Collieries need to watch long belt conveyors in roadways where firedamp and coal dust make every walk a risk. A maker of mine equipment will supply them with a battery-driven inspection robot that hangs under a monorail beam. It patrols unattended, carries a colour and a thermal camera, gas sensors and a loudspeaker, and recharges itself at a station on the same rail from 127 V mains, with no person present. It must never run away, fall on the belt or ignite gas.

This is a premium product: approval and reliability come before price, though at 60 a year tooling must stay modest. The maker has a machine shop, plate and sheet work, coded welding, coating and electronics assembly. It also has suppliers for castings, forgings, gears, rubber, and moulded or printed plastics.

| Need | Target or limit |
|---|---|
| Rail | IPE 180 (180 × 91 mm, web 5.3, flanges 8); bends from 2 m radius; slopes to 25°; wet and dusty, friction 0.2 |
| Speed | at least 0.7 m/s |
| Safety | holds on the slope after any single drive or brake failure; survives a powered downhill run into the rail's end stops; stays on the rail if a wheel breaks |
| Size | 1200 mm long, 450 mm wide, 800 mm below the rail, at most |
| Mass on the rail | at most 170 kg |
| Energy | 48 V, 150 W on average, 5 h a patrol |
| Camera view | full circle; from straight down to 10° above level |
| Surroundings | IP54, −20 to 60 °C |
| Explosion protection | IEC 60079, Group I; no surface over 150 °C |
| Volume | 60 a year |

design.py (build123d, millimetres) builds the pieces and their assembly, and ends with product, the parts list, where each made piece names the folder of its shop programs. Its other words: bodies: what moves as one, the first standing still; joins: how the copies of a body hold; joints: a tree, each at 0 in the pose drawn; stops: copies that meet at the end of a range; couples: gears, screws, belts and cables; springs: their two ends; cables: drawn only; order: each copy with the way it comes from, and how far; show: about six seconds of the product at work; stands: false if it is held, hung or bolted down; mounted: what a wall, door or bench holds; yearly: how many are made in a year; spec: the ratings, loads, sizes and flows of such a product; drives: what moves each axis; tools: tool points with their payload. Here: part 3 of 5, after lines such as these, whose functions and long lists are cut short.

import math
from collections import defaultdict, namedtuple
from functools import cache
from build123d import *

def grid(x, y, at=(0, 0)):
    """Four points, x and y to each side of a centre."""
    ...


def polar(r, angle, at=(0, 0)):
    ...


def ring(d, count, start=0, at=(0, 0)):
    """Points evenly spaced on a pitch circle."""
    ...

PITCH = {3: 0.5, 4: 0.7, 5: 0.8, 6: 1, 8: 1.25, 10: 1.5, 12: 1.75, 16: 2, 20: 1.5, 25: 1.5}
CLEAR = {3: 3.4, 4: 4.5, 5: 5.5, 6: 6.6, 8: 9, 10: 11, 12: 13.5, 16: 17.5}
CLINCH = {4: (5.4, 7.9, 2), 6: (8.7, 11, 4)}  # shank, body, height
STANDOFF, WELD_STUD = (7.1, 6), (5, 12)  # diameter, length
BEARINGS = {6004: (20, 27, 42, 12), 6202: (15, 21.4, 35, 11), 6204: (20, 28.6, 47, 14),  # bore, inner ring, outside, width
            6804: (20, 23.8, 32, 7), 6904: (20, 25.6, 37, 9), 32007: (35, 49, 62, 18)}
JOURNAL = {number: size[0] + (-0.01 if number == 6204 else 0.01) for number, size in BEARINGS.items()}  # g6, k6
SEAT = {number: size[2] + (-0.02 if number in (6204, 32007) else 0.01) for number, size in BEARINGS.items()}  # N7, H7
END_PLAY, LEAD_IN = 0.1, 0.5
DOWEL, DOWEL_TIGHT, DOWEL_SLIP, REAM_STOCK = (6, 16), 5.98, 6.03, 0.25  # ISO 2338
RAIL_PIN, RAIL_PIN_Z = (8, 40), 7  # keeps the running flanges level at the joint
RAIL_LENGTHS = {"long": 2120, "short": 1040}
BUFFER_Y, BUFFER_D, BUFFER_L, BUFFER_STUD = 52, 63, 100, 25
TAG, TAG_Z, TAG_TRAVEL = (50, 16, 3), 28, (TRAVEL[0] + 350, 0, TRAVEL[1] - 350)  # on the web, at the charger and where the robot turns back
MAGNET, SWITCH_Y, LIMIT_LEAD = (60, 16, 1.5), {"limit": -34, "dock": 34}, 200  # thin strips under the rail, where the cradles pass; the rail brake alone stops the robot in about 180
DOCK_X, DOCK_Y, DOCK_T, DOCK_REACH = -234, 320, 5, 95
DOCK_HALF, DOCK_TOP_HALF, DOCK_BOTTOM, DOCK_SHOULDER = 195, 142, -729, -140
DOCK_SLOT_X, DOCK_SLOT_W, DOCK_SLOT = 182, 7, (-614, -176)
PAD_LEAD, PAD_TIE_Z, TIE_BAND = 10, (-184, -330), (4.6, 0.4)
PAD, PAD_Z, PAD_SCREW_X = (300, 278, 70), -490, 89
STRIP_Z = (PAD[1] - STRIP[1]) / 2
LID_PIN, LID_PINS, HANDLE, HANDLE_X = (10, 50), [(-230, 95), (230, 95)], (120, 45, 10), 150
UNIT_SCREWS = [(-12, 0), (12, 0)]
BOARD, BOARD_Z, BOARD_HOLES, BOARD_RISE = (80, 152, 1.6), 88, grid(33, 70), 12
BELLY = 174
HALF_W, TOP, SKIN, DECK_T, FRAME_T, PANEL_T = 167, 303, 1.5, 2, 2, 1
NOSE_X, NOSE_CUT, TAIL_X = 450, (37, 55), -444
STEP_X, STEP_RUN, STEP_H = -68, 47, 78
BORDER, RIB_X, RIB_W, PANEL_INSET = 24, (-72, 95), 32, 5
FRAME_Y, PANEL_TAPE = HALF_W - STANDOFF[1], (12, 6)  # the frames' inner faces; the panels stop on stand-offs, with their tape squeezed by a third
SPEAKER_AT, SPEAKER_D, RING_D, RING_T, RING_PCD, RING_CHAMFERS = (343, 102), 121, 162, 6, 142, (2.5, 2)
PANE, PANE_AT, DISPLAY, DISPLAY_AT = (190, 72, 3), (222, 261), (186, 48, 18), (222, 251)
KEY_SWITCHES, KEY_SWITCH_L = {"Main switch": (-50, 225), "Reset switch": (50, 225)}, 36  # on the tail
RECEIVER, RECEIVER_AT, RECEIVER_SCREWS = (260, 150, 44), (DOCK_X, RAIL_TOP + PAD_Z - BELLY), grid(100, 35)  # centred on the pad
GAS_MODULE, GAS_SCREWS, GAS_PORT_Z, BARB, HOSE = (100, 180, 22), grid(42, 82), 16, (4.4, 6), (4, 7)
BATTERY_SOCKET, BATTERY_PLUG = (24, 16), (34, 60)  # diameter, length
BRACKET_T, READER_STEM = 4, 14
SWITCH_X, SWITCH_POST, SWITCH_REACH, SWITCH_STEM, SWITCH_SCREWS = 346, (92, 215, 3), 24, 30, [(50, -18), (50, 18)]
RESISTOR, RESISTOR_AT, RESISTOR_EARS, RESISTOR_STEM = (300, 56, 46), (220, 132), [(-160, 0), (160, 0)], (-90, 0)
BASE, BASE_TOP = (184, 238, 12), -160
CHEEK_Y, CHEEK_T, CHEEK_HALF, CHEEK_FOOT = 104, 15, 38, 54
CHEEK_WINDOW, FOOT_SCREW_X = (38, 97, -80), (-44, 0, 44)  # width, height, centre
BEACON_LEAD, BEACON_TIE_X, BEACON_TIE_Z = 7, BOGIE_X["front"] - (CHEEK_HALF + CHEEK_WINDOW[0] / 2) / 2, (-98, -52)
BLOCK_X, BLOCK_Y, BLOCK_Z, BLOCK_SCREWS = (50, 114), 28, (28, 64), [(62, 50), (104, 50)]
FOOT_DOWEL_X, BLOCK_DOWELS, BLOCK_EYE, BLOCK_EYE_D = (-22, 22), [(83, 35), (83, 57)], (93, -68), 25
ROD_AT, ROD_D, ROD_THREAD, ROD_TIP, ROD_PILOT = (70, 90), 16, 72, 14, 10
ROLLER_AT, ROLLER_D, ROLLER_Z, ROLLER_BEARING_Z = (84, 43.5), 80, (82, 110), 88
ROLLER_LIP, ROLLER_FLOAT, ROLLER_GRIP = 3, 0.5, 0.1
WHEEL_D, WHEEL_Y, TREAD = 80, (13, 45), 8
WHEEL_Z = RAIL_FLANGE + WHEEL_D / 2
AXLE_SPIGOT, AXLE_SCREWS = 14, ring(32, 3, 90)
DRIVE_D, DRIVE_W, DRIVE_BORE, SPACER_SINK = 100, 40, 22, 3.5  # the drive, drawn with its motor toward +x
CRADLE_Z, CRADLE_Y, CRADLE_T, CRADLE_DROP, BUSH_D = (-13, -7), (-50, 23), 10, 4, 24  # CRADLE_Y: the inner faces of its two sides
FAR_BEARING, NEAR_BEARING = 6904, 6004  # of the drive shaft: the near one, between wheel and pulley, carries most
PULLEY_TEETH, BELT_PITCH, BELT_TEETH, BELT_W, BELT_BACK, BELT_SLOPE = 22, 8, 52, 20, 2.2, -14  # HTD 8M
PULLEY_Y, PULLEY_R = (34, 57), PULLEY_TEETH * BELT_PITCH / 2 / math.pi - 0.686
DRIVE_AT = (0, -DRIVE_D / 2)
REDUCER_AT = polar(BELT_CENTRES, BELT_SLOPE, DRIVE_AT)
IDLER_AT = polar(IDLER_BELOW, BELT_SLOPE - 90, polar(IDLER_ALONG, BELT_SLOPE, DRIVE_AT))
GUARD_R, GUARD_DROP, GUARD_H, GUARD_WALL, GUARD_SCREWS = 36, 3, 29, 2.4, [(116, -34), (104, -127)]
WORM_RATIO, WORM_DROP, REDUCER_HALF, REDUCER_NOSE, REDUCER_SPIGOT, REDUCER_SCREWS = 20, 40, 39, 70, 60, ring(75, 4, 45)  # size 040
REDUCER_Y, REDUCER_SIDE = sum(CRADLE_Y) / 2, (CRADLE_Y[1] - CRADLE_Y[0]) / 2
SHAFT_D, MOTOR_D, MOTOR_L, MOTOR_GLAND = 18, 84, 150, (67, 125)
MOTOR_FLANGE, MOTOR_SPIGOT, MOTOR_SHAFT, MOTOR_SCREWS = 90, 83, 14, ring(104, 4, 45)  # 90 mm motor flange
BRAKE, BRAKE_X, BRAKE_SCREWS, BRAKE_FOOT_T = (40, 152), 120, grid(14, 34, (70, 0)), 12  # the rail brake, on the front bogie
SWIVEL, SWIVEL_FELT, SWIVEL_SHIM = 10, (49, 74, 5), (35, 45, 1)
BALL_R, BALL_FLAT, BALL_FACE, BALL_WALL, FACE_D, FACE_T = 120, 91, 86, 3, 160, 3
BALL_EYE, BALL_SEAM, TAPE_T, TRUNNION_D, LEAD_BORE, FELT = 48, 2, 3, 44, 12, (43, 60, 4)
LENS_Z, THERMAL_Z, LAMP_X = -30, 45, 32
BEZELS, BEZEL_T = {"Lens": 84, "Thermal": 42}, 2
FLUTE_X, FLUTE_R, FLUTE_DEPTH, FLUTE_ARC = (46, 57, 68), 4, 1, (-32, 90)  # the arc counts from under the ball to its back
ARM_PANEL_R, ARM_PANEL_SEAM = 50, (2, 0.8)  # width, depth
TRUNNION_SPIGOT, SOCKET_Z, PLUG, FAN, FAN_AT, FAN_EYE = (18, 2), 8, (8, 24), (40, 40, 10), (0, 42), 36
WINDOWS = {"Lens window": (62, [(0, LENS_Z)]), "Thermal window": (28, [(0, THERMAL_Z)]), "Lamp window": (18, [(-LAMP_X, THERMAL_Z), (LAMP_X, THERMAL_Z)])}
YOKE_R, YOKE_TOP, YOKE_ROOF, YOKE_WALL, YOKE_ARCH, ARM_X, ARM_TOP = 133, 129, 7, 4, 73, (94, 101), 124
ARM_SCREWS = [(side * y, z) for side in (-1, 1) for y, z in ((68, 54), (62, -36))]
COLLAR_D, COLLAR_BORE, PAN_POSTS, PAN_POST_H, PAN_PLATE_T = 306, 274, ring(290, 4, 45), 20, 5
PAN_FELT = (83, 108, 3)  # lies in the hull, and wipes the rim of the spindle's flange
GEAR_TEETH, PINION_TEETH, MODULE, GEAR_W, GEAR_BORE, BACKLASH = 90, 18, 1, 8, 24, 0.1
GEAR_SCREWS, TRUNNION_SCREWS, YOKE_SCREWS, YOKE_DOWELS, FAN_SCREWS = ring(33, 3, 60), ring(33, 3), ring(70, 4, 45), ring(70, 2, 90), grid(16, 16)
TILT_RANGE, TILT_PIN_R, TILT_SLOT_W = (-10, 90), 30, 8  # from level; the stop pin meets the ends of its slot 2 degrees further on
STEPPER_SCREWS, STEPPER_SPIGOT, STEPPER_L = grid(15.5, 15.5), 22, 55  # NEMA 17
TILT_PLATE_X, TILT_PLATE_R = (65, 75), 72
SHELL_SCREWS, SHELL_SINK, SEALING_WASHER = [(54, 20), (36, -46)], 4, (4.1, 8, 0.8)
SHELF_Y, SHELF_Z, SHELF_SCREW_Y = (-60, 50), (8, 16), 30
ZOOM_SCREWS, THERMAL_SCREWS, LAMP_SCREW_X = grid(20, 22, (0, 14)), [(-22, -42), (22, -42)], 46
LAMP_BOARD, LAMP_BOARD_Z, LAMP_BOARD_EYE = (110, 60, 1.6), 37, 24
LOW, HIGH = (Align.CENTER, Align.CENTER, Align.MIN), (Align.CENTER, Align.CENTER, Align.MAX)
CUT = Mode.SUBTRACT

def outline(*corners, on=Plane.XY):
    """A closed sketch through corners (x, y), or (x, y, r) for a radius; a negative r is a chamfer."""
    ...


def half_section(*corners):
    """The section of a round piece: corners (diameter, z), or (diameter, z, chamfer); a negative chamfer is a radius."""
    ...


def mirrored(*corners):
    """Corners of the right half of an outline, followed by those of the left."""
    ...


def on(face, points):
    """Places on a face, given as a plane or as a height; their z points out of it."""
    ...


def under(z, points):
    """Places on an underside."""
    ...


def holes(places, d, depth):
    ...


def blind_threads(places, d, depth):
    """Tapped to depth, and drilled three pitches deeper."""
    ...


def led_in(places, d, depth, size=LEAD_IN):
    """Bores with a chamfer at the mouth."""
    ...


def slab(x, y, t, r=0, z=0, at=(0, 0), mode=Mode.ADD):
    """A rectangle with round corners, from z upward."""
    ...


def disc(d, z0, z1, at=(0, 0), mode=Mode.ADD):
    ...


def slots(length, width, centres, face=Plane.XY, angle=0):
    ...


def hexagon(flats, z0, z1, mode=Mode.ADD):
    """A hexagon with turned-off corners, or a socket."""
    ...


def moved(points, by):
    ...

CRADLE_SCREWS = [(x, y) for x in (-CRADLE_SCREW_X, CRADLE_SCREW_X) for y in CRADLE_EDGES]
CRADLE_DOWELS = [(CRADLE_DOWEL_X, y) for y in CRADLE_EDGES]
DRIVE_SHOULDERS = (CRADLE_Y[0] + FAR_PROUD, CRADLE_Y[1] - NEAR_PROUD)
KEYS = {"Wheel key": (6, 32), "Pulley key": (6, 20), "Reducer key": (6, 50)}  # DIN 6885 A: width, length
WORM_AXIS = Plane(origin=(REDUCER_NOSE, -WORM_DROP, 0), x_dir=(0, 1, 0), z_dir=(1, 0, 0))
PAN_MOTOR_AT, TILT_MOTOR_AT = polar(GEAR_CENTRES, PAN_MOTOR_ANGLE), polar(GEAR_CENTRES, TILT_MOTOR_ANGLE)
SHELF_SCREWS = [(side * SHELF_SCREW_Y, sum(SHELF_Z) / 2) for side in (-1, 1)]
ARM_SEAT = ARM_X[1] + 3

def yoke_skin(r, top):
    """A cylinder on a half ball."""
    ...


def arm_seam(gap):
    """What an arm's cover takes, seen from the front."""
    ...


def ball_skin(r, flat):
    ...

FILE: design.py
@cache
def make_yoke():
    """A hollow drum with two arm plates; the ball nests in it."""
    inner, roof = YOKE_R - YOKE_WALL, YOKE_TOP - YOKE_ROOF
    with BuildPart() as flank:
        extrude(arm_seam(0.3), YOKE_R, both=True)
        with BuildPart(mode=CUT):
            add(yoke_skin(inner - 0.3, YOKE_TOP))
            Box(2 * ARM_X[1], 2 * YOKE_R, 4 * YOKE_R, mode=Mode.INTERSECT)
    with BuildPart() as room:
        disc(2 * inner, YOKE_ARCH + YOKE_WALL, roof)
        with BuildPart(mode=CUT):
            with Locations((ARM_X[0] + 20, 0, 0), (-ARM_X[0] - 20, 0, 0)):
                Box(40, 2 * math.sqrt(inner ** 2 - ARM_X[0] ** 2) - 5, 4 * YOKE_R)
    rim = math.sqrt(YOKE_R ** 2 - ARM_X[0] ** 2) - 1.5
    with BuildSketch(Plane.YZ.offset(ARM_X[0])) as edge:  # a land on the rim of each arm plate
        add(outline(*mirrored((YOKE_R, -YOKE_R), (YOKE_R, YOKE_ARCH - 12))))
        Circle(rim, mode=CUT)
        add(outline(*mirrored((rim, 0), (rim, YOKE_ARCH))), mode=CUT)
    with BuildPart() as part:
        add(yoke_skin(YOKE_R, YOKE_TOP))
        add([flank.part, flank.part.rotate(Axis.Z, 180)], mode=CUT)
        for sketch in (edge.sketch, edge.sketch.rotate(Axis.Z, 180)):
            extrude(sketch, 6, both=True, mode=CUT)
        extrude(outline(*mirrored((ARM_X[0], -2 * YOKE_R), (ARM_X[0], YOKE_ARCH, 20)), on=Plane.XZ), YOKE_R + 1, both=True, mode=CUT)
        add(room.part, mode=CUT)
        add(ball_skin(BALL_R + 2.5, ARM_X[0]), mode=CUT)
        extrude(slots(110, 8, [(0, 0)], Plane.XY.offset(YOKE_TOP)), -4, mode=CUT)  # takes the leads over the ball
        extrude(slots(26, 10, [(-57, 0), (57, 0)], Plane.XY.offset(YOKE_TOP)), -YOKE_ROOF, mode=CUT)
        holes(on(YOKE_TOP, YOKE_SCREWS), CLEAR[5], YOKE_ROOF)
        holes(on(YOKE_TOP, YOKE_DOWELS), DOWEL[0] + 0.3, YOKE_ROOF)
        for side in (Rot(0, 0, 0), Rot(0, 0, 180)):
            arm, t = Plane(side * Location(Plane.YZ.offset(ARM_X[1]))), ARM_X[1] - ARM_X[0]
            holes(on(arm, [(0, 0)]), LEAD_BORE, t)  # for the plug
            extrude(slots(40, 20, [(0, roof - 16)], arm), -t, mode=CUT)  # fingers draw the lead through here
            half = TRUNNION_SPIGOT[0] / 2 + 0.15  # a flared groove leads the trunnion's spigot up to its seat
            for groove in (slots(80 + 2 * half, 2 * half, [(0, -40)], arm.offset(-t), 90), outline(*mirrored((half + 5, -100), (half, -70)), on=arm.offset(-t))):
                extrude(groove, TRUNNION_SPIGOT[1] + 0.4, mode=CUT)
            holes(on(arm, [tuple(Vector(p).rotate(Axis.Z, 90))[:2] for p in TRUNNION_SCREWS]), CLEAR[4], t)
            holes(on(arm, ARM_SCREWS), 2.3, t)
    return part.part


@cache
def make_arm_cover():
    with BuildPart() as room:
        add(yoke_skin(YOKE_R - YOKE_WALL, YOKE_TOP))
        holes(on(Plane.YZ.offset(YOKE_R), ARM_SCREWS), 11, YOKE_R - ARM_X[1])
    with BuildPart() as seam:  # a U round the tilt axis
        for r, mode in ((ARM_PANEL_R, Mode.ADD), (ARM_PANEL_R - ARM_PANEL_SEAM[0], CUT)):
            extrude(slots(2 * (YOKE_TOP + r), 2 * r, [(0, YOKE_TOP)], Plane.YZ, 90), YOKE_R + 1, mode=mode)
        add(yoke_skin(YOKE_R - ARM_PANEL_SEAM[1], YOKE_TOP), mode=CUT)
    with BuildPart() as part:
        add(yoke_skin(YOKE_R, YOKE_TOP))
        extrude(arm_seam(0), YOKE_R, both=True, mode=Mode.INTERSECT)
        add(room.part, mode=CUT)
        add(seam.part, mode=CUT)
        holes(on(Plane.YZ.offset(YOKE_R), ARM_SCREWS), 3.2, YOKE_R - ARM_X[1])
        holes(on(Plane.YZ.offset(YOKE_R), ARM_SCREWS), 6.5, YOKE_R - ARM_SEAT)
    return part.part


def ball_half(side):
    """The front (-1) or back (1) shell; the camera looks along -y."""
    flat = Plane.YZ.offset(BALL_FLAT)
    screws = [(side * y, z) for y, z in SHELL_SCREWS]
    seats = on(flat, screws) + [Pos(-BALL_FLAT, y, z) * Rot(0, -90, 0) for y, z in screws]
    with BuildPart() as room:
        add(ball_skin(BALL_R - BALL_WALL, BALL_FLAT - BALL_WALL))
        split(bisect_by=Plane.XZ.offset(BALL_FACE - FACE_T - BALL_WALL), keep=Keep.BOTTOM)
    with BuildPart() as part:
        add(ball_skin(BALL_R, BALL_FLAT))
        split(bisect_by=Plane.XZ.offset(BALL_FACE), keep=Keep.BOTTOM)
        add(room.part, mode=CUT)
        with BuildSketch(Plane.XZ.rotated((FLUTE_ARC[0], 0, 0))):
            with Locations(*mirrored(*[(x, -math.sqrt((BALL_R + FLUTE_R - FLUTE_DEPTH) ** 2 - x ** 2)) for x in FLUTE_X])):
                Circle(FLUTE_R)
        revolve(axis=Axis.X, revolution_arc=FLUTE_ARC[1] - FLUTE_ARC[0], mode=CUT)
        split(bisect_by=Plane.XZ.offset(0 if side < 0 else -BALL_SEAM), keep=Keep.TOP if side < 0 else Keep.BOTTOM)
        with Locations(*seats):
            Cylinder(6.5, BALL_FLAT - TILT_PLATE_X[1], align=HIGH)
        holes(seats, CLEAR[4], BALL_FLAT - TILT_PLATE_X[1])
        holes(seats, 8.5, SHELL_SINK)
        holes(on(flat, [(0, 0)]), BALL_EYE, 2 * BALL_FLAT)
    return part.part


@cache
def make_ball_front():
    face = Plane.XZ.offset(BALL_FACE)
    with BuildPart() as part:
        add(ball_half(-1))
        holes(on(face, [(0, 0)]), FACE_D + 0.6, FACE_T)
        for d, places in WINDOWS.values():
            holes(on(face, places), d - 4, FACE_T + BALL_WALL)
    return part.part


@cache
def make_ball_back():
    with BuildPart() as part:
        add(ball_half(1))
    return part.part


@cache
def make_seam_tape():
    """On half of the back shell's rim; the front shell squeezes it by a third"""
    with BuildSketch() as core:
        Circle(BALL_R - BALL_WALL)
        Rectangle(2 * (BALL_FLAT - BALL_WALL), 2 * BALL_R, mode=Mode.INTERSECT)
    with BuildPart() as part:
        with BuildSketch():
            Circle(BALL_R)
            add(outline(*mirrored((BALL_FLAT, BALL_EYE / 2), (BALL_FLAT, 2 * BALL_R))), mode=Mode.INTERSECT)
            add(core.sketch, mode=CUT)
        extrude(amount=TAPE_T)
    return part.part


@cache
def make_rotor_sleeve():
    """Turns the slip ring's rotor with the spindle, and pulls out with it"""
    with BuildPart() as part:
        revolve(half_section((7.4, 0), (LEAD_BORE + 0.6, 0, 1), (LEAD_BORE + 0.6, 8), (7.4, 8)), Axis.Z)
    return part.part


@cache
def make_ball_socket():
    """Seals a trunnion's bore, so that the ball is wired and shut on the bench"""
    with BuildPart() as part:
        revolve(half_section((6, 0, 0.3), (LEAD_BORE - 0.1, 0), (LEAD_BORE - 0.1, 16, LEAD_IN), (0, 16), (0, 6.5), (6, 6.5)), Axis.Z)
    return part.part


@cache
def make_ball_plug():
    """Ends a lead of the slip ring, and passes the spindle's bore beside the other lead"""
    with BuildPart() as part:
        revolve(half_section((0, -PLUG[1]), (PLUG[0], -PLUG[1], 1.5), (PLUG[0], 0), (6, 0), (6, 6, LEAD_IN), (0, 6)), Axis.Z)
    return part.part


@cache
def make_fan():
    """Stirs the ball's air along its shell; drawn without its blades"""
    with BuildPart() as part:
        slab(*FAN, r=4)
        disc(FAN_EYE, 0, FAN[2], mode=CUT)
        disc(20, 1, FAN[2])
        for size in ((FAN[0], 2), (2, FAN[1])):
            slab(*size, 2, z=FAN[2] - 2)
        holes(on(FAN[2], FAN_SCREWS), CLEAR[3], FAN[2])
    return part.part


@cache
def make_lamp_lens():
    """Gathers an LED's light into its window"""
    with BuildPart() as part:
        revolve(half_section((6, 0), (9, 0), (13, 8), (13, 10), (0, 10), (0, 3), (6, 3)), Axis.Z)
    return part.part


@cache
def make_face_plate():
    with BuildPart() as part:
        disc(FACE_D, 0, FACE_T)
        for d, places in WINDOWS.values():
            holes(on(FACE_T, places), d + 0.4, FACE_T)
    return part.part


def bezel(kind):
    with BuildPart() as part:
        disc(BEZELS[kind], 0, BEZEL_T)
        disc(WINDOWS[f"{kind} window"][0] + 0.4, 0, BEZEL_T, mode=CUT)
    return part.part


@cache
def make_lens_bezel():
    return bezel("Lens")


@cache
def make_thermal_bezel():
    return bezel("Thermal")


@cache
def make_window(name):
    with BuildPart() as part:
        disc(WINDOWS[name][0], 0, 2)
    return part.part


@cache
def make_trunnion(geared=True):
    """Its flange lies on the arm at z = 0, and its spigot in the arm's groove; a socket shuts its bore, and a screw each of its holes."""
    seat, shoulder, (spigot, proud) = GEAR_BORE - 0.05, ARM_X[0] - TILT_PLATE_X[1], TRUNNION_SPIGOT
    with BuildPart() as part:
        revolve(half_section((LEAD_BORE, -proud, 0.5), (spigot, -proud, LEAD_IN), (spigot, 0), (TRUNNION_D, 0, 1), (TRUNNION_D, 8, 0.5), (seat, 8), (seat, shoulder, 0.6),
                             (JOURNAL[6804], shoulder), (JOURNAL[6804], shoulder + 8, 0.6), (LEAD_BORE, shoulder + 8, 0.5)), Axis.Z)
        holes(on(8, GEAR_SCREWS * geared + TRUNNION_SCREWS), 4, 8)
    return part.part


def make_plain_trunnion():
    return make_trunnion(geared=False)


@cache
def make_tilt_plate(motor=False):
    """A side of the frame in the ball, its outer face up."""
    t = TILT_PLATE_X[1] - TILT_PLATE_X[0]
    with BuildPart() as part:
        disc(2 * TILT_PLATE_R, 0, t)
        extrude(slots(50, 22, [(0, -42)]), t, mode=CUT)
        led_in(on(t, [(0, 0)]), SEAT[6804], BEARINGS[6804][3] + END_PLAY)
        holes(on(t, [(0, 0)]), 28, t)
        holes(on(t, mirrored(*SHELL_SCREWS)), 4, t)
        holes(on(t, SHELF_SCREWS), CLEAR[4], t)
        if motor:
            slab(44, 44, t, r=6, at=TILT_MOTOR_AT)
            holes(on(t, [TILT_MOTOR_AT]), STEPPER_SPIGOT, t)
            holes(on(t, moved(STEPPER_SCREWS, TILT_MOTOR_AT)), CLEAR[3], t)
            holes(on(t, [(-TILT_PIN_R, 0)]), DOWEL_TIGHT, t)
        else:
            holes(on(t, [FAN_AT]), FAN_EYE, t)
            holes(on(t, moved(FAN_SCREWS, FAN_AT)), 3, t)
    return part.part


def make_motor_plate():
    return make_tilt_plate(motor=True)


def make_plain_plate():
    return make_tilt_plate()


@cache
def make_camera_shelf():
    t, half = SHELF_Z[1] - SHELF_Z[0], TILT_PLATE_X[0]
    with BuildPart() as part:
        slab(2 * half, SHELF_Y[1] - SHELF_Y[0], t, at=(0, sum(SHELF_Y) / 2))
        for x in (-46, 46):
            slab(24, 32, t, r=6, at=(x, 0), mode=CUT)  # cable ways
        holes(on(t, ZOOM_SCREWS), CLEAR[3], t)
        holes(on(t, THERMAL_SCREWS), 3, t)
        blind_threads([Pos(x, y, t / 2) * Rot(0, math.copysign(90, x), 0) for x, y in grid(half, SHELF_SCREW_Y)], 4, 12)
        blind_threads(on(Plane.XZ.offset(-SHELF_Y[0]), [(-LAMP_SCREW_X, t / 2), (LAMP_SCREW_X, t / 2)]), 3, 8)
    return part.part


@cache
def make_zoom_camera():
    """Hangs from z = 0."""
    with BuildPart() as part:
        slab(60, 105, 66, r=3, z=-66, at=(0, -2.5))
        lens = on(Plane.XZ.offset(BALL_FACE - 7), [(0, LENS_Z - SHELF_Z[0])])
        with Locations(*lens):
            Cylinder(27, 26, align=HIGH)
            Cone(14, 23, 6, align=HIGH, mode=CUT)
        holes(on(0, ZOOM_SCREWS), 3, 6)
    return part.part


@cache
def make_thermal_core():
    """Stands on z = 0."""
    with BuildPart() as part:
        slab(32, 36, 46, r=2, at=(0, -40))
        slab(54, 24, 3, r=2, at=(0, THERMAL_SCREWS[0][1]))
        with Locations(*on(Plane.XZ.offset(BALL_FACE - 7), [(0, THERMAL_Z - SHELF_Z[1])])):
            Cylinder(11, 22, align=HIGH)
        holes(on(3, THERMAL_SCREWS), CLEAR[3], 3)
    return part.part


LAMP_BOARD_HOLES = [(x, sum(SHELF_Z) / 2 - LAMP_BOARD_Z) for x in (-LAMP_SCREW_X, LAMP_SCREW_X)]


@cache
def make_lamp_board():
    with BuildPart() as part:
        slab(*LAMP_BOARD, r=3)
        holes(on(LAMP_BOARD[2], [(0, THERMAL_Z - LAMP_BOARD_Z)]), LAMP_BOARD_EYE, LAMP_BOARD[2])
        holes(on(LAMP_BOARD[2], LAMP_BOARD_HOLES), 3.2, LAMP_BOARD[2])
    return part.part


# ---------------------------------------------------------------- Standard parts

SCREWS = {"Cap": "ISO4762", "Button": "ISO7380", "Countersunk": "ISO10642", "Hex": "ISO4017"}
CAP_HEADS = {3: (5.5, 2.5), 4: (7, 3), 5: (8.5, 4), 6: (10, 5), 8: (13, 6), 10: (16, 8), 12: (18, 10)}  # head, socket
BUTTON_HEADS = {3: (5.7, 2), 4: (7.6, 2.5), 5: (9.5, 3), 6: (10.5, 4), 8: (14, 5)}
NYLOC_H = {4: 5, 5: 6.2, 10: 11.4, 12: 14.4, 16: 19.6}
HEX_HEADS = {8: (13, 5.3), 10: (16, 6.4), 12: (18, 7.5), 16: (24, 10)}  # across flats, height


@cache
def make_screw(kind, d, length):
    shank = (0, -length), (d, -length, min(0.12 * d, 0.6))
    with BuildPart() as part:
        if kind == "Cap":
            head, socket = CAP_HEADS[d]
            revolve(half_section(*shank, (d, 0), (head, 0), (head, d, d / 10), (0, d)), Axis.Z)
            hexagon(socket, 0.45 * d, d, CUT)
        elif kind == "Button":
            head, socket = BUTTON_HEADS[d]
            revolve(half_section(*shank, (d, 0), (head, 0), (head, 0.08 * d), (0.9 * head, 0.25 * d), (0.72 * head, 0.43 * d), (1.3 * socket, 0.55 * d), (0, 0.55 * d)), Axis.Z)
            hexagon(socket, 0.2 * d, d, CUT)
        elif kind == "Countersunk":
            revolve(half_section(*shank, (d, -0.62 * d), (2.24 * d, 0), (0, 0)), Axis.Z)
            hexagon(0.6 * d + 0.4 * (d < 8), -0.4 * d, 0, CUT)
        else:
            revolve(half_section(*shank, (d, 0), (0, 0)), Axis.Z)
            hexagon(HEX_HEADS[d][0], 0, HEX_HEADS[d][1])
    return part.part


@cache
def make_tapping_screw():
    with BuildPart() as part:
        revolve(half_section((0, -9.5), (0.6, -9.5), (2.9, -7.2), (2.9, 0), (5.5, 0), (5.5, 1.4), (3.6, 2.4), (0, 2.4)), Axis.Z)
        for x, y in ((3, 0.7), (0.7, 3)):
            slab(x, y, 2, z=1.1, mode=CUT)
    return part.part


@cache
def make_set_screw():
    with BuildPart() as part:
        revolve(half_section((0, -4), (3, -4, 0.35), (3, 0), (0, 0)), Axis.Z)
        hexagon(1.5, -1.5, 0, CUT)
    return part.part


@cache
def make_nut(d, flats, height):
    with BuildPart() as part:
        hexagon(flats, 0, height)
        disc(d, 0, height, mode=CUT)
    return part.part


@cache
def make_nyloc_nut(d, flats, height):
    with BuildPart() as part:
        add(make_nut(d, flats, height))
        revolve(half_section((d, height), (0.94 * flats, height), (0.8 * flats, NYLOC_H[d]), (d, NYLOC_H[d])), Axis.Z)
    return part.part

@cache
def make_lock_nut():
    with BuildPart() as part:
        revolve(half_section((20, 0), (26, 0), (32, 1.5), (32, 6), (20, 6)), Axis.Z)
        with PolarLocations(16, 4):
            Box(4, 4, 12, mode=CUT)
    return part.part


@cache
def make_clinch_nut(d):
    shank, body, height = CLINCH[d]
    with BuildPart() as part:
        revolve(half_section((d, -0.9), (shank, -0.9), (shank, 0), (body, 0), (body, height), (d, height)), Axis.Z)
    return part.part


@cache
def make_stud():
    with BuildPart() as part:
        disc(4, 0, 10)
    return part.part


@cache
def make_dowel(d, length):
    with BuildPart() as part:
        revolve(half_section((0, 0), (d, 0, d / 10), (d, length, d / 10), (0, length)), Axis.Z)
    return part.part


@cache
def make_weld_stud():
    d, length = WELD_STUD
    with BuildPart() as part:
        revolve(half_section((0, 0), (d + 1.5, 0), (d + 1.5, 0.8), (d, 0.8), (d, length, 0.5), (0, length)), Axis.Z)
    return part.part


TIES = {"Beacon tie": (CHEEK_HALF - CHEEK_WINDOW[0] / 2, CHEEK_T, BEACON_LEAD), "Pad tie": (DOCK_T, DOCK_HALF - DOCK_SLOT_X - DOCK_SLOT_W / 2, PAD_LEAD)}


@cache
def make_tie(name):
    """Drawn tight round a bar, and round the lead on the bar's -y side."""
    (across, deep, d), (width, t) = TIES[name], TIE_BAND
    with BuildPart() as part:
        for out, mode in ((t, Mode.ADD), (0, CUT)):
            bar, lead = across / 2 + out, d / 2 + out
            extrude(outline(*mirrored((bar, deep + out), (bar, -out), (lead, -0.4 * d - out), (lead, -d - out, 0.4 * d + out))), width / 2, both=True, mode=mode)
    return part.part


@cache
def make_washer(bore, outside, t):
    with BuildPart() as part:
        revolve(half_section((bore, 0), (outside, 0), (outside, t), (bore, t)), Axis.Z)
    return part.part


@cache
def make_inner_ring(number):
    bore, land, _, width = BEARINGS[number]
    with BuildPart() as part:
        revolve(half_section((bore, 0, 0.3), (land, 0), (land, width), (bore, width, 0.3)), Axis.Z)
    return part.part


@cache
def make_outer_ring(number):
    """Drawn as one with its balls and seals"""
    _, land, outside, width = BEARINGS[number]
    with BuildPart() as part:
        revolve(half_section((land + 0.1, 0), (outside, 0, 0.3), (outside, width, 0.3), (land + 0.1, width)), Axis.Z)
    return part.part


@cache
def make_gland(d, flats, thread, bore):
    with BuildPart() as part:
        revolve(half_section((0, -thread), (d, -thread), (d, 0), (d - 1, 0), (d - 1, 25, 1), (0, 25)), Axis.Z)
        hexagon(flats, 0, 3.5)
        hexagon(flats, 7, 21)
        if bore:
            disc(bore, -thread, 25, mode=CUT)
    return part.part


# ---------------------------------------------------------------- Parts list

PIECES = {}
WHITE, BLUE, BLACK, GOLD, RED, YELLOW = "#eef1ee paint", "#1248d8 paint", "#1c1c20 paint", "#d9ae3c zinc steel", "#d8382c paint", "#e6d92a paint"
S235, S355, ALUMINIUM, AL_SHEET, STAINLESS, ACETAL = "mild steel S235", "structural steel S355", "aluminium 6061-T6", "aluminium 5052-H32", "stainless steel 304", "acetal (POM)"


def made(material, finish, *names):
    for name in names:
        PIECES[name] = {"folder": name.lower().replace(" ", "_"), "material": material, "finish": finish}


def bought(name, title, finish=None, grams=None, threads=(), material=None):
    given = {"bought": title, "finish": finish, "grams": grams, "threads": list(threads), "material": material}
    PIECES[name] = {key: value for key, value in given.items() if value}


def point(place, x=0, y=0, z=0):
    return [round(v, 3) for v in (place * Pos(x, y, z)).position]


def heading(place, way=(0, 0, 1)):
    return [round(v, 5) + 0 for v in (place * Pos(*way)).position - place.position]


def threads(places, d, depth, pitch=None, male=False):
    return [{"male": male, "d": d, "pitch": pitch or PITCH[d], "from": point(p), "to": point(p, z=-depth)} for p in places]


ORIGIN = on(0, [(0, 0)])
STEM = threads(ORIGIN, 12, 10, 1.5, male=True)

made(S235, "zinc steel", "Splice plate", "Spring seat")
made(S355, "zinc steel", "Stop bracket", "Support hub", "King washer")
made(S235, "#8e9298 paint", "Clamp plate", "Clamp jaw", "Control leg")
made(S355, "#8e9298 paint", "Control floor", "Control side", "Control end", "Gland wall", "Control flange", "Control lid")
made(S355, YELLOW, "Dock frame")
made(S235, BLACK, "Supply bracket")
made(S355, RED, "Supply floor", "Supply side", "Supply end", "Supply gusset", "Supply flange", "Supply lid")
made(S235, RED, "Gland boss", "Earth boss", "Supply foot")
# No light metal lies where the rail or a falling tool could strike it
made(S355, WHITE, "Spine", "Swivel seat", "Cross member", "Near frame", "Far frame")
made(S235, WHITE, "Deck", "Hull", "Battery post")
made(STAINLESS, BLUE, "Near panel", "Far panel")
made(S235, BLACK, "Reader post", "Switch post", "Beacon socket", "Battery tray")
made(AL_SHEET, BLACK, "Battery strap", "Computer shelf")
made(S235, GOLD, "Knob bracket")
made(AL_SHEET, "aluminium", "Control tray", "Pan plate")
made("foam", "black rubber", "Battery mat")  # soft closed-cell EPDM, which the hold-downs can squeeze
made(STAINLESS, "stainless steel", "Pad strip", "Type plate", "Collar", "Spring rod", "Roller post", "Support axle", "Hub spacer", "Pan spindle", "Pan sleeve", "Swivel sleeve", "King ring")
made(STAINLESS, "#4a4648 paint", "Grille")
made("ASA", BLUE, "Near cover", "Far cover", "Nose cover", "Tail cover")
made("ASA", BLACK, "Near fairing", "Far fairing", "Yoke", "Arm cover", "Ball front", "Ball back", "Belt guard")
made("ASA", WHITE, "Sensor box", "Long band", "Short band")
# Against static (IEC 60079-0, 7.4) the globe has a dissipative lacquer and the ball's face a dissipative paint, under 1 Gohm, each running on to earthed metal
made("resin", "#e8463c plastic", "Beacon lens")
made("acrylic", BLACK, "Face plate", "Lens bezel", "Thermal bezel")
made("brass C360", "brass", "Speaker ring", "Pinion")
made(S355, GOLD, "Bogie base", "Cheek", "Right block", "Left block", "Cradle top", "Near cradle side", "Far cradle side", "Swivel housing")
made(ALUMINIUM, "aluminium", "Drive hub", "Pan housing", "Trunnion", "Plain trunnion", "Motor plate", "Plain plate", "Camera shelf")
made(ACETAL, "#ececec plastic", "Guide roller", "Cradle bush", "Gear")
made("alloy steel 42CrMo4", "blackened steel", "Drive shaft", "Reducer shaft")
made("alloy steel 42CrMo4", "zinc steel", "King pin")
made("spring steel", "#d8b400 paint", "Drive spring")
made("TPU", "black rubber", "Support tyre", "Drive tyre")
made("FR4", "green", "Control board", "Lamp board")

for kind, length in RAIL_LENGTHS.items():
    bought(f"{kind.title()} rail", f"monorail track IPE 180 x {length}, galvanised, with joint lug", "#b4b4a4 paint", round(18.8 * length + 2800), material=S235)
bought("Buffer", f"cellular polyurethane buffer {BUFFER_D} x {BUFFER_L}, 100 J, with M10 stud", "black rubber", 190, threads(ORIGIN, 10, BUFFER_STUD, male=True))
bought("Rail tag", "passive UHF RFID tag for metal, %s x %s x %s" % TAG, "grey plastic", 5)
bought("Rail magnet", "coded switch magnet %s x %s x %s" % MAGNET, "grey plastic", 6)
bought("Lid handle", "weld-on bow handle %s x %s x %s" % HANDLE, RED, 120, material=S235)
bought("Charging pad", "induction charging pad 600 W, potted (Ex mb I)", "#605c62 plastic", 6500, threads(on(0, grid(PAD_SCREW_X, STRIP_Z)), 6, 14))
bought("Inverter", "induction charger inverter 127 V 600 W", "aluminium", 3200)
bought("Mains block", "mains terminal block 127 V with two fuses 10 A and earth terminal", "grey plastic", 180)
bought("Receiver", "induction charging receiver 54 V 10 A, potted (Ex mb I), ferrite-backed", "black plastic", 2300, threads(under(0, RECEIVER_SCREWS), 6, 14))
bought("Battery", "LiFePO4 battery pack 48 V 20 Ah in a flameproof steel case (Ex db I), with fuse, isolator worked by a key loop [Ex ia I], protection board on CAN, thermistor and warming film", "#30343a paint", 18000)
bought("Battery plug", "flameproof keyed bayonet plug (Ex db I), %s x %s, 63 A with pilot and data contacts" % BATTERY_PLUG, "brass", 140)
bought("Computer", "intrinsically safe computer 12 V 12 W with radio and sensor ports", "#50545a paint", 520)
bought("Signal unit", "intrinsically safe signal unit 12 V: amplifier for two loudspeakers and four lamp outputs, opto-coupled", "#50545a paint", 380)
bought("Safe supply", "intrinsically safe power supply, potted (Ex mb [ib] I), 48 V to two isolated outputs of 12 V 2 A, each limited twice, case to 85 C", "black plastic", 210)
bought("Safety relay", "latching safety relay 12 V, potted (Ex mb [ia] I), with safe inputs for stop, limit and reset, a back-off input, contacts 6 A", "yellow plastic", 180)
bought("CAN isolator", "CAN isolating barrier 12 V 1 W, potted (Ex mb [ia] I), with three intrinsically safe ports", "blue plastic", 170)
bought("Servo drive", "servo drive 48 V 12 A, 30 A peak, CAN", "black plastic", 190, threads(under(0, UNIT_SCREWS), 4, 9))
bought("Contactor", "DC contactor 60 V 50 A, coil 12 V", "black plastic", 160, threads(under(0, UNIT_SCREWS), 4, 9))
bought("Fuse holder", "fuse holder 58 V with main fuse 40 A, four self-resetting branch fuses 3 A and minus bar", "black plastic", 80, threads(under(0, UNIT_SCREWS), 4, 9))
bought("Converter", "DC-DC converter 48 V to 12 V 100 W, isolated, current-limited outputs", "aluminium", 90, threads(under(0, UNIT_SCREWS), 4, 9))
bought("Brake chopper", "brake chopper for a 48 V bus, opens at 56 V, 25 A, with fault output", "black plastic", 80, threads(under(0, UNIT_SCREWS), 4, 9))
bought("Brake resistor", "brake resistor 3.3 ohm 300 W, 1 kW for 5 s, potted in a finned steel case (Ex mb I), with thermostat 130 C and cut-out 145 C", "stainless steel", 1100,
       threads(on(0, [RESISTOR_STEM]), 12, 10, 1.5, male=True))
bought("Rail brake", CALIPER := "spring-applied rail brake (Ex db I) for flanges of 90 to 95, opens 10 a side, clamps with 4 kN within 0.1 s, released at 12 V 7 W or by hand", "zinc steel", 2300,
       threads(under(BASE_TOP, BRAKE_SCREWS), 8, BRAKE_FOOT_T))
bought("Brake shoe", CALIPER, "bronze", 25)
bought("Loudspeaker", "loudspeaker 8 ohm 10 W, waterproof, Ex ib I", "black plastic", 380, threads(on(0, ring(RING_PCD, 4)), 4, 5))
bought("Display", "LED matrix display 12 V 2 W, Ex ib I", "black plastic", 130)
bought("Display pane", "smoked toughened glass pane %s x %s x %s" % PANE, "#262a34 clear", 103, material="glass")
bought("Status lamp", "status lamp 12 V 0.5 W, Ex ib I", "white plastic", 12)
bought("Radar", "obstacle and ground speed radar sensor 24 GHz 12 V 1 W, Ex ib I", "#d4d4cc plastic", 110)
bought("Nose radar", "obstacle radar sensor 77 GHz 12 V 2 W, field 120 x 80 degrees, Ex ib I", "#d4d4cc plastic", 60)
for name, action in zip(KEY_SWITCHES, ("two positions", "spring return")):
    bought(name, f"key switch 22 mm, {action}, sealed, stainless, for intrinsically safe circuits", "stainless steel", 70, threads(ORIGIN, 22, 20, 1.5, male=True))
bought("Gas module", "gas sensor module CH4, CO, H2S and smoke, 12 V 1.5 W, sealed, with sampling pump, Ex ia I", "grey plastic", 260)
bought("Probe", "temperature, humidity and sound probe 12 V, Ex ib I", "stainless steel", 90, STEM)
bought("Work lamp", "LED work lamp 12 V 4 W, Ex ib I", "white plastic", 60, STEM)
bought("Gas inlet", "sintered gas inlet with flame arrester", "stainless steel", 35, STEM)
bought("Gas hose", "gas sampling hose %s x %s, FKM" % HOSE, "black rubber", 2, material="rubber FKM")
bought("Aerial", "stub aerial 2.4 GHz", "black plastic", 35, STEM)
bought("Tag reader", "UHF RFID tag reader 12 V 1 W, range 150, Ex ib I", "black plastic", 110, threads(ORIGIN, 12, READER_STEM, 1.5, male=True))
bought("Stop button", "emergency stop button 24 V 3 A, stainless, twist release", "stainless steel", 330, threads(ORIGIN, 22, 20, 1.5, male=True))
for name in ("Limit switch", "Dock switch"):
    bought(name, "coded magnetic reed switch M12, range 15, for intrinsically safe circuits", "black plastic", 30, threads(ORIGIN, 12, SWITCH_STEM, 1.5, male=True))
bought("Flasher", "LED beacon flasher 12 V 2 W, Ex ib I", "white plastic", 45)
bought("Elbow gland", "elbow cable gland 16", "black plastic", 20)
bought("Reducer case", REDUCER := f"worm reducer size 040, {WORM_RATIO}:1, 39 N m (29 N m at 3000 rpm)", "black paint", 1400,
       threads(on(REDUCER_SIDE, REDUCER_SCREWS) + under(-REDUCER_SIDE, REDUCER_SCREWS), 6, 12) + threads(on(WORM_AXIS, MOTOR_SCREWS), 6, 8))
bought("Worm wheel", REDUCER, "bronze", 600)
bought("Worm", REDUCER, "steel", 300)
bought("Travel motor", SERVO := "flameproof brushless servo motor (Ex db I) 48 V 400 W 1.27 N m 3000 rpm with encoder and brake 1.3 N m with hand release", "black paint", 3200)
bought("Travel rotor", SERVO, "steel", 400)
bought("Pulley", f"timing pulley HTD 8M, {PULLEY_TEETH} teeth, 20 wide, keyed, steel C45", "blackened steel", 330)
bought("Belt", f"toothed belt HTD {BELT_TEETH * BELT_PITCH}-8M-20, 8 mm pitch, high-torque, antistatic", "black rubber", 45, material="rubber")
bought("Idler", f"belt tensioner: toothed idler HTD 8M, {PULLEY_TEETH} teeth, sealed, on an eccentric hub, locked by its M10 screw", "steel", 320, threads(ORIGIN, 10, CRADLE_T, male=True))
bought("Stepper", STEPPER := "closed-loop stepper motor NEMA 17, 12 V 1.5 A 0.45 N m, Ex ib I, with multi-turn absolute encoder, potted driver and clamped windings", "black paint", 300,
       threads(under(0, STEPPER_SCREWS), 3, 6))
bought("Stepper rotor", STEPPER, "steel", 110)
bought("Slip ring", SLIP := "capsule slip ring 12 x 2 A with Ethernet, for two intrinsically safe circuits", "black plastic", 30)
bought("Slip rotor", SLIP, "black plastic", 10)
bought("Zoom camera", "zoom camera block 4 MP 30x, 12 V 4 W, to 75 C, Ex ib I", "black plastic", 420, threads(on(0, ZOOM_SCREWS), 3, 6))
bought("Thermal core", "thermal camera core 384 x 288, 12 V 1.5 W, to 80 C, Ex ib I", "black plastic", 110)
bought("Lens window", "coated glass window 62 x 2", "#14161e clear", 15, material="glass")
bought("Thermal window", "germanium window 28 x 2", "#30303c plastic", 7, material="glass")
bought("Lamp window", "glass window 18 x 2", "#50545c clear", 1, material="glass")
bought("Box gland", "flameproof cable gland M20 x 1.5, brass", "brass", 60, threads(ORIGIN, 20, 10, male=True))
bought("Power gland", "flameproof cable gland M25 x 1.5, brass, for cables of 11 to 17", "brass", 90, threads(ORIGIN, 25, 10, male=True))
bought("Power gland nut", "gland lock nut M25 x 1.5, brass", "brass", 10, threads(on(4, [(0, 0)]), 25, 4))
bought("Blind gland", "flameproof cable gland M20 x 1.5 with stopping plug, brass", "brass", 75, threads(ORIGIN, 20, 10, male=True))
bought("Supply seal", "O-ring 440 x 3, NBR", "black rubber", 12, material="rubber NBR")
bought("Control seal", "O-ring 243 x 2, NBR", "black rubber", 3, material="rubber NBR")
bought("Seam tape", f"self-adhesive EPDM foam tape {BALL_WALL} x {TAPE_T}", "black rubber", 0.5, material="foam")
bought("Panel tape", "self-adhesive soft EPDM foam tape %s x %s" % PANEL_TAPE, "black rubber", 15, material="foam")
bought("Pan felt", "oiled felt washer %s x %s x %s" % PAN_FELT, "black felt", 3, material="felt")
for name, length in zip(TIES, (150, 100)):
    bought(name, f"cable tie {TIE_BAND[0]} x {length}, stainless", "stainless steel", length / 200)
bought("Weld stud", "weld stud ISO 13918 PT M%s x %s" % WELD_STUD, "steel", 2, threads(on(WELD_STUD[1], [(0, 0)]), WELD_STUD[0], WELD_STUD[1] - 1, male=True))
bought("Felt ring", f"felt washer {FELT[0]} x {FELT[1]} x {FELT[2]}", "black felt", 1.5, material="felt")
bought("Sealing washer", "nylon sealing washer %s x %s x %s" % SEALING_WASHER, "white plastic", 0.1)
bought("Rotor sleeve", f"rubber coupling sleeve for a {LEAD_BORE} bore", "black rubber", 1, material="rubber")
bought("Ball socket", f"sealed keyed socket, 6 poles 2 A, for a {LEAD_BORE} bore", "black plastic", 4)
bought("Ball plug", f"keyed push-in plug {PLUG[0]} mm, 6 poles 2 A", "black plastic", 3)
bought("Fan", "brushless circulating fan 40 x 10, 12 V 0.6 W, Ex ib I", "black plastic", 15)
bought("Swivel felt", "felt washer %s x %s x %s" % SWIVEL_FELT, "black felt", 3, material="felt")
bought("Lamp lens", "LED collimator lens 13 x 10, 25 degrees", "clear", 1, material="acrylic")
bought("Grommet", "rubber grommet for a 12.5 hole", "black rubber", 1, material="rubber")
bought("Deck gland", "GLAND M16", "black plastic")
bought("Lock nut", "bearing lock nut KM4, M20 x 1", "steel", 19, threads(on(6, [(0, 0)]), 20, 6, 1))
bought("Button nut", "panel nut M22 x 1.5", "steel", 12, threads(on(5, [(0, 0)]), 22, 5, 1.5))
bought("Pan spacer", f"hexagon spacer M5 x {PAN_POST_H}", "zinc steel", 10, threads(on(PAN_POST_H, [(0, 0)]), 5, PAN_POST_H))
bought("Board spacer", f"hexagon spacer M3 x {BOARD_RISE}", "brass", 2, threads(on(BOARD_RISE, [(0, 0)]), 3, BOARD_RISE))
bought("Shaft washer", "mudguard washer 5.3 x 25 x 1.5", "zinc steel", 5)
bought("Axle washer", "washer ISO 7093 8.4 x 24 x 2", "zinc steel", 6)
bought("Rod washer", "washer ISO 7093 6.4 x 18 x 1.6", "zinc steel", 3)
bought("Wide washer", "washer ISO 7093 10.5 x 30 x 2.5", "zinc steel", 12)
bought("Swivel shims", "pack of shim rings DIN 988 %s x %s, %s thick, in steps of 0.1" % SWIVEL_SHIM, "steel", 5)
bought("Support ring", "support ring DIN 988 20 x 28 x 2", "steel", 5)
for name, (width, length) in KEYS.items():
    bought(name, f"parallel key DIN 6885 A {width} x {width} x {length}", "steel", round(width * width * length * 0.0075, 1))
for number in BEARINGS:  # the ball bearings have two rubber seals
    title = {6904: "ball bearing 6904-2RS, 20 x 37 x 9", 32007: "tapered roller bearing 32007 X, 35 x 62 x 18, greased, with sealing disc"}.get(number)
    for name in (f"Inner ring {number}", f"Outer ring {number}"):
        bought(name, title or f"BEARING {number}", title and "steel")
for name, size in {"Dowel": DOWEL, "Rail pin": RAIL_PIN, "Lid pin": LID_PIN}.items():
    bought(name, "ISO2338 %sx%s" % size)
for size in (5, 6, 8, 10, 12):
    bought(f"Washer M{size}", f"ISO7089 M{size}")
for size in NYLOC_H:
    bought(f"Nyloc nut M{size}", f"ISO10511 M{size}")
for name, title in {"Gland nut": "ISO4035 M16x1.5", "Stem nut": "ISO4035 M12x1.5", "Clinch nut M4": "CLINCH M4", "Clinch nut M6": "CLINCH M6",
                    "Clinch stud": "STUD M4x10", "Stand-off": f"STANDOFF M4x{STANDOFF[1]}", "Tapping screw": "TAPPING 2.9x9.5", "Set screw, thread lock": "ISO4026 M3x4"}.items():
    bought(name, title)

# ---------------------------------------------------------------- Where each copy goes, in the order of assembly

AT, BODIES = defaultdict(list), defaultdict(list, track=[])
ORDER, JOINS, JOINTS, COUPLES, SPRINGS, STOPS = [], [], [], [], [], []
FRONT, TURNED, ACROSS = Location(Plane.XZ), Rot(0, 0, 180), Rot(-90, 0, 0)
SIDES = [Location(), TURNED]
LOCKED, PATCH, PLAIN = ", thread lock", ", nylon patch", ""  # a patch locks where liquid would crack the plastic
UP, DOWN, RIGHT, LEFT, BACK, FORE = (0, 0, 1), (0, 0, -1), (1, 0, 0), (-1, 0, 0), (0, 1, 0), (0, -1, 0)


def lay(piece, body, place):
    AT[piece].append(place)
    BODIES[body].append(f"{piece}-{len(AT[piece])}")
    return BODIES[body][-1]


def join(how, copy, *others):
    JOINS.extend([copy, other, how] for other in others)


def hinge(name, parent, place, limits=None, **more):
    JOINTS.append({"name": name, "type": "hinge", "on": parent, "moves": name, "at": point(place), "axis": heading(place), **({"range": limits} if limits else {}), **more})


class Bench:
    """One sub-assembly, whose places are given in its own frame. A piece comes in from "way", in the piece's own axes."""

    def __init__(self, name, body, frame):
        self.name, self.body, self.frame, self.steps = name, body, frame, []

    def step(self, copies, way, travel, **more):
        self.steps.append({"put": copies, **({"from": way, "travel": travel} if self.steps and not more else more)})

    def put(self, piece, places, way=UP, travel=200, body=None, then=None, **more):
        """then: a second move outward, in the product's axes, or a function that gives the further moves from where the first ends."""
        ways = defaultdict(list)
        for place in places if isinstance(places, list) else [places]:
            direction = tuple(heading(self.frame * place, way))
            moves = then((self.frame * place).position + Vector(direction) * travel) if callable(then) else [then] * bool(then)
            ways[(direction, *moves)].append(lay(piece, body or self.body, self.frame * place))
        for (direction, *moves), copies in ways.items():
            self.step(copies, list(direction), travel, **({"path": [[round(v * travel, 3) for v in direction], *moves]} if moves else more))
        count = len(places) if isinstance(places, list) else 0
        return [f"{piece}-{len(AT[piece]) - count + 1 + k}" for k in range(count)] if count else f"{piece}-{len(AT[piece])}"

    def unit(self, parts, way=UP, travel=200):
        """The parts (piece, body, place) of one bought unit."""
        copies = [lay(piece, body, self.frame * place) for piece, body, place in parts]
        self.step(copies, heading(self.frame * parts[0][2], way), travel)
        return copies

    def bearing(self, number, place, inner, outer, way=UP):
        return self.unit([(f"Inner ring {number}", inner, place), (f"Outer ring {number}", outer, place)], way, 80)

    def screws(self, kind, d, length, places, body=None, lock=LOCKED, then=None):
        name = f"{kind} screw M{d}x{length}{lock}"
        bought(name, f"{SCREWS[kind]} M{d}x{length}", "zinc steel")
        return self.put(name, places, UP, length + 5, body, then)

    def dowels(self, holder, places, proud):
        """Pressed into a face of the holder."""
        join("press", holder, *self.put("Dowel", lifted(places, proud - DOWEL[1]), UP, 20))

    def take(self, other, way=UP, travel=300, **more):
        """A finished sub-assembly; way is in this one's frame."""
        ORDER.append({"group": other.name, "steps": other.steps})
        self.step(["@" + other.name], heading(self.frame, way), travel, **more)


def facing(side, z, points):
    """Places on the near (-1) or far (1) side, z from the middle, at points as seen from the near side."""
    return [FRONT * Pos(x, y, z) if side < 0 else TURNED * FRONT * Pos(-x, y, z) for x, y in points]


def through_window(spot):
    """The moves that take a small piece from a spot in the body out through the nearest window of a frame."""
    edges = [TAIL_X + BORDER, *[x + side * RIB_W / 2 for x in RIB_X for side in (-1, 1)], NOSE_X - BORDER]
    x = min((min(max(spot.X, left + BORDER), right - BORDER) for left, right in zip(edges[::2], edges[1::2])), key=lambda v: abs(v - spot.X))
    shift = (round(x - spot.X), 0, round(BELLY + min(max(spot.Z - BELLY, STEP_H), TOP - STEP_H) - spot.Z))
    return [shift] * any(shift) + [(0, math.copysign(260, spot.Y), 0)]


def flipped(places):
    return [p * Rot(180, 0, 0) for p in places]


def lifted(places, z):
    return [p * Pos(0, 0, z) for p in places]


def build_cradle(end, frame):
    """Gearmotor and drive wheel between two plates, with the belt outside them."""
    body, wheel, output, rotor = (f"{end} {part}" for part in ("cradle", "drive wheel", "reducer output", "motor"))
    shaft_at, reducer_at = Pos(DRIVE_AT[0], 0, DRIVE_AT[1]) * ACROSS, Pos(REDUCER_AT[0], 0, REDUCER_AT[1]) * ACROSS
    case_at = FRONT * Pos(*REDUCER_AT, -REDUCER_Y)
    motor_at = case_at * Location(WORM_AXIS)
    outer = CRADLE_Y[1] + CRADLE_T

    def key(bench, name, d, place, body=None):
        return bench.put(name, place * Pos(d / 2 - KEYS[name][0] / 2 - 0.5, 0, 0), RIGHT, 30, body)

    rim = Bench(f"{end} tyred hub", wheel, frame * shaft_at * Pos(0, 0, -DRIVE_W / 2))
    hub, tread = rim.put("Drive hub", Location()), rim.put("Drive tyre", Location())
    join("overmould", tread, hub)
    axle = Bench(f"{end} wheel shaft", wheel, frame * shaft_at)
    shaft = axle.put("Drive shaft", Location())
    join("press", shaft, hub, key(axle, "Wheel key", DRIVE_BORE, Location()))
    axle.take(rim, UP, 120)
    axle.put("Hub spacer", Pos(0, 0, DRIVE_W / 2 - SPACER_SINK), UP, 60)
    for number, z, way in ((FAR_BEARING, DRIVE_SHOULDERS[0] - BEARINGS[FAR_BEARING][3], DOWN), (NEAR_BEARING, DRIVE_SHOULDERS[1], UP)):
        join("press", shaft, axle.bearing(number, Pos(0, 0, z), wheel, body, way)[0])
    stub = Bench(f"{end} output shaft", output, frame * reducer_at)
    output_shaft = stub.put("Reducer shaft", Location())
    join("press", output_shaft, key(stub, "Reducer key", SHAFT_D, Pos(0, 0, REDUCER_Y)))
    top = Bench(f"{end} cradle top", body, frame)
    top_plate = top.put("Cradle top", Pos(0, 0, CRADLE_Z[0]))
    join("press", top_plate, *top.put("Cradle bush", on(CRADLE_Z[0], grid(*ROD_AT)), DOWN, 30))

    cradle = Bench(f"{end} drive", body, frame)
    plates = [cradle.put("Far cradle side", FRONT * Pos(0, 0, -CRADLE_Y[0]))]
    cradle.take(axle, BACK, 60)
    _, worm_wheel, worm = cradle.unit([("Reducer case", body, case_at), ("Worm wheel", output, case_at), ("Worm", rotor, motor_at)], DOWN, 120)
    plates.append(cradle.put("Near cradle side", FRONT * Pos(0, 0, -CRADLE_Y[1]), DOWN, 80))
    for side, y, plate, at in zip((-1, 1), CRADLE_Y, plates, CRADLE_DOWELS):
        cradle.screws("Countersunk", 6, 20, facing(side, side * y + CRADLE_T, moved(REDUCER_SCREWS, REDUCER_AT)))
        cradle.dowels(plate, on(CRADLE_Z[0], [at]), 5)
    cradle.take(top, UP, 120)
    cradle.screws("Countersunk", 6, 16, on(CRADLE_Z[1], CRADLE_SCREWS))
    cradle.take(stub, BACK, 130)
    cradle.put("Shaft washer", flipped([reducer_at * Pos(0, 0, REDUCER_Y - REDUCER_HALF)]), UP, 30, output)
    cradle.screws("Button", 5, 12, flipped([reducer_at * Pos(0, 0, REDUCER_Y - REDUCER_HALF - 1.5)]), output)
    pulleys = []
    for place, turning, carrier in ((shaft_at, wheel, shaft), (reducer_at, output, output_shaft)):
        join("press", carrier, key(cradle, "Pulley key", SHAFT_D, place * Pos(0, 0, sum(PULLEY_Y) / 2), turning))
        pulleys.append(cradle.put("Pulley", place * Pos(0, 0, PULLEY_Y[0]), UP, 24, turning, then=(0, 0, -120)))
        cradle.put("Shaft washer", place * Pos(0, 0, PULLEY_Y[1]), UP, 30, turning)
        cradle.screws("Button", 5, 12, [place * Pos(0, 0, PULLEY_Y[1] + 1.5)], turning)
    # With guard and idler off, the slack belt is worked over the flanges, on the bench or on the rail
    belt = cradle.put("Belt", FRONT * Pos(*DRIVE_AT, -sum(PULLEY_Y) / 2) * Rot(0, 0, BELT_SLOPE), in_place="wound")
    cradle.put("Idler", facing(1, outer, [IDLER_AT]), UP, 40)
    cradle.put("Belt guard", facing(1, outer, [(0, 0)]), (*polar(1, 180 - BELT_SLOPE), 0), 200)
    cradle.screws("Button", 4, 10, facing(1, outer + GUARD_WALL, GUARD_SCREWS), lock=PATCH)
    motor = cradle.unit([("Travel motor", body, motor_at), ("Travel rotor", rotor, motor_at)], UP, 60)
    cradle.screws("Cap", 6, 16, [motor_at * p for p in on(8, MOTOR_SCREWS)])

    hinge(wheel, body, frame * shaft_at)
    hinge(output, body, frame * reducer_at)
    hinge(rotor, body, frame * motor_at)
    COUPLES.extend([{"follows": wheel, "drive": "travel", "between": [tread, "Long rail-1"], "friction": True},
                    {"follows": output, "drive": wheel, "between": pulleys[::-1], "belt": belt},
                    {"follows": rotor, "drive": output, "ratio": WORM_RATIO, "between": [worm, worm_wheel], "unit": True}])
    return cradle, motor, plates[0], tread


def build_cheek(end, side, frame):
    """A cheek with its support wheel."""
    bogie, wheel = f"{end} bogie", f"{end} {side} wheel"
    axis = FRONT * Pos(0, WHEEL_Z)
    rim = Bench(f"{wheel} on its axle", wheel, frame * axis)
    hub, tread = rim.put("Support hub", Pos(0, 0, WHEEL_Y[0])), rim.put("Support tyre", Pos(0, 0, WHEEL_Y[0]))
    join("overmould", tread, hub)
    pairs = [rim.bearing(6204, Pos(0, 0, WHEEL_Y[1] - BEARINGS[6204][3]), bogie, wheel, UP)]
    for z in (2, 0):
        rim.put("Support ring", Pos(0, 0, WHEEL_Y[0] + BEARINGS[6204][3] + z), DOWN, 30, bogie)
    pairs.append(rim.bearing(6204, Pos(0, 0, WHEEL_Y[0]), bogie, wheel, DOWN))
    rim.put("Support axle", Location(), UP, 60, bogie)
    join("press", hub, *[outer for _, outer in pairs])
    rim.put("Axle washer", under(WHEEL_Y[0], [(0, 0)]), UP, 20, bogie)
    rim.screws("Button", 8, 16, under(WHEEL_Y[0] - 2, [(0, 0)]), bogie)
    cheek = Bench(f"{end} {side} cheek", bogie, frame)
    cheek.put("Cheek", FRONT * Pos(0, 0, CHEEK_Y))
    cheek.take(rim, BACK, 40)
    cheek.screws("Cap", 6, 30, [axis * p for p in on(CHEEK_Y + CHEEK_T, AXLE_SCREWS)])
    hinge(wheel, bogie, frame * axis * Pos(0, 0, sum(WHEEL_Y) / 2))
    COUPLES.append({"follows": wheel, "drive": "travel", "between": [tread, "Long rail-1"], "friction": True})
    return cheek


def build_block(end, side, hand, frame):
    """A guide block with the roller that runs on the rail's web."""
    bogie, roller = f"{end} bogie", f"{end} {side} {hand} roller"
    axis = Pos(ROLLER_AT[0] * (1 if hand == "right" else -1), -ROLLER_AT[1], 0)
    top = ROLLER_BEARING_Z + BEARINGS[6202][3] + ROLLER_LIP + ROLLER_FLOAT
    wheel = Bench(f"{roller} on its post", roller, frame * axis)
    shell = wheel.put("Guide roller", Pos(0, 0, ROLLER_Z[0]))
    inner, outer = wheel.bearing(6202, Pos(0, 0, ROLLER_BEARING_Z), bogie, roller, DOWN)
    join("press", outer, shell)
    join("press", inner, wheel.put("Roller post", Pos(0, 0, BLOCK_Z[1]), DOWN, 40, bogie))
    block = Bench(f"{end} {side} {hand} block", bogie, frame)
    copy = block.put(f"{hand.title()} block", Location())
    block.dowels(copy, facing(-1, CHEEK_Y, [(x if hand == "right" else -x, z) for x, z in BLOCK_DOWELS]), 6)
    block.take(wheel, UP, 40)
    block.put("Wide washer", axis * Pos(0, 0, top), UP, 30)
    block.screws("Cap", 10, 55, [axis * Pos(0, 0, top + 2.5)])
    hinge(roller, bogie, frame * axis * Pos(0, 0, ROLLER_BEARING_Z))
    return block, copy
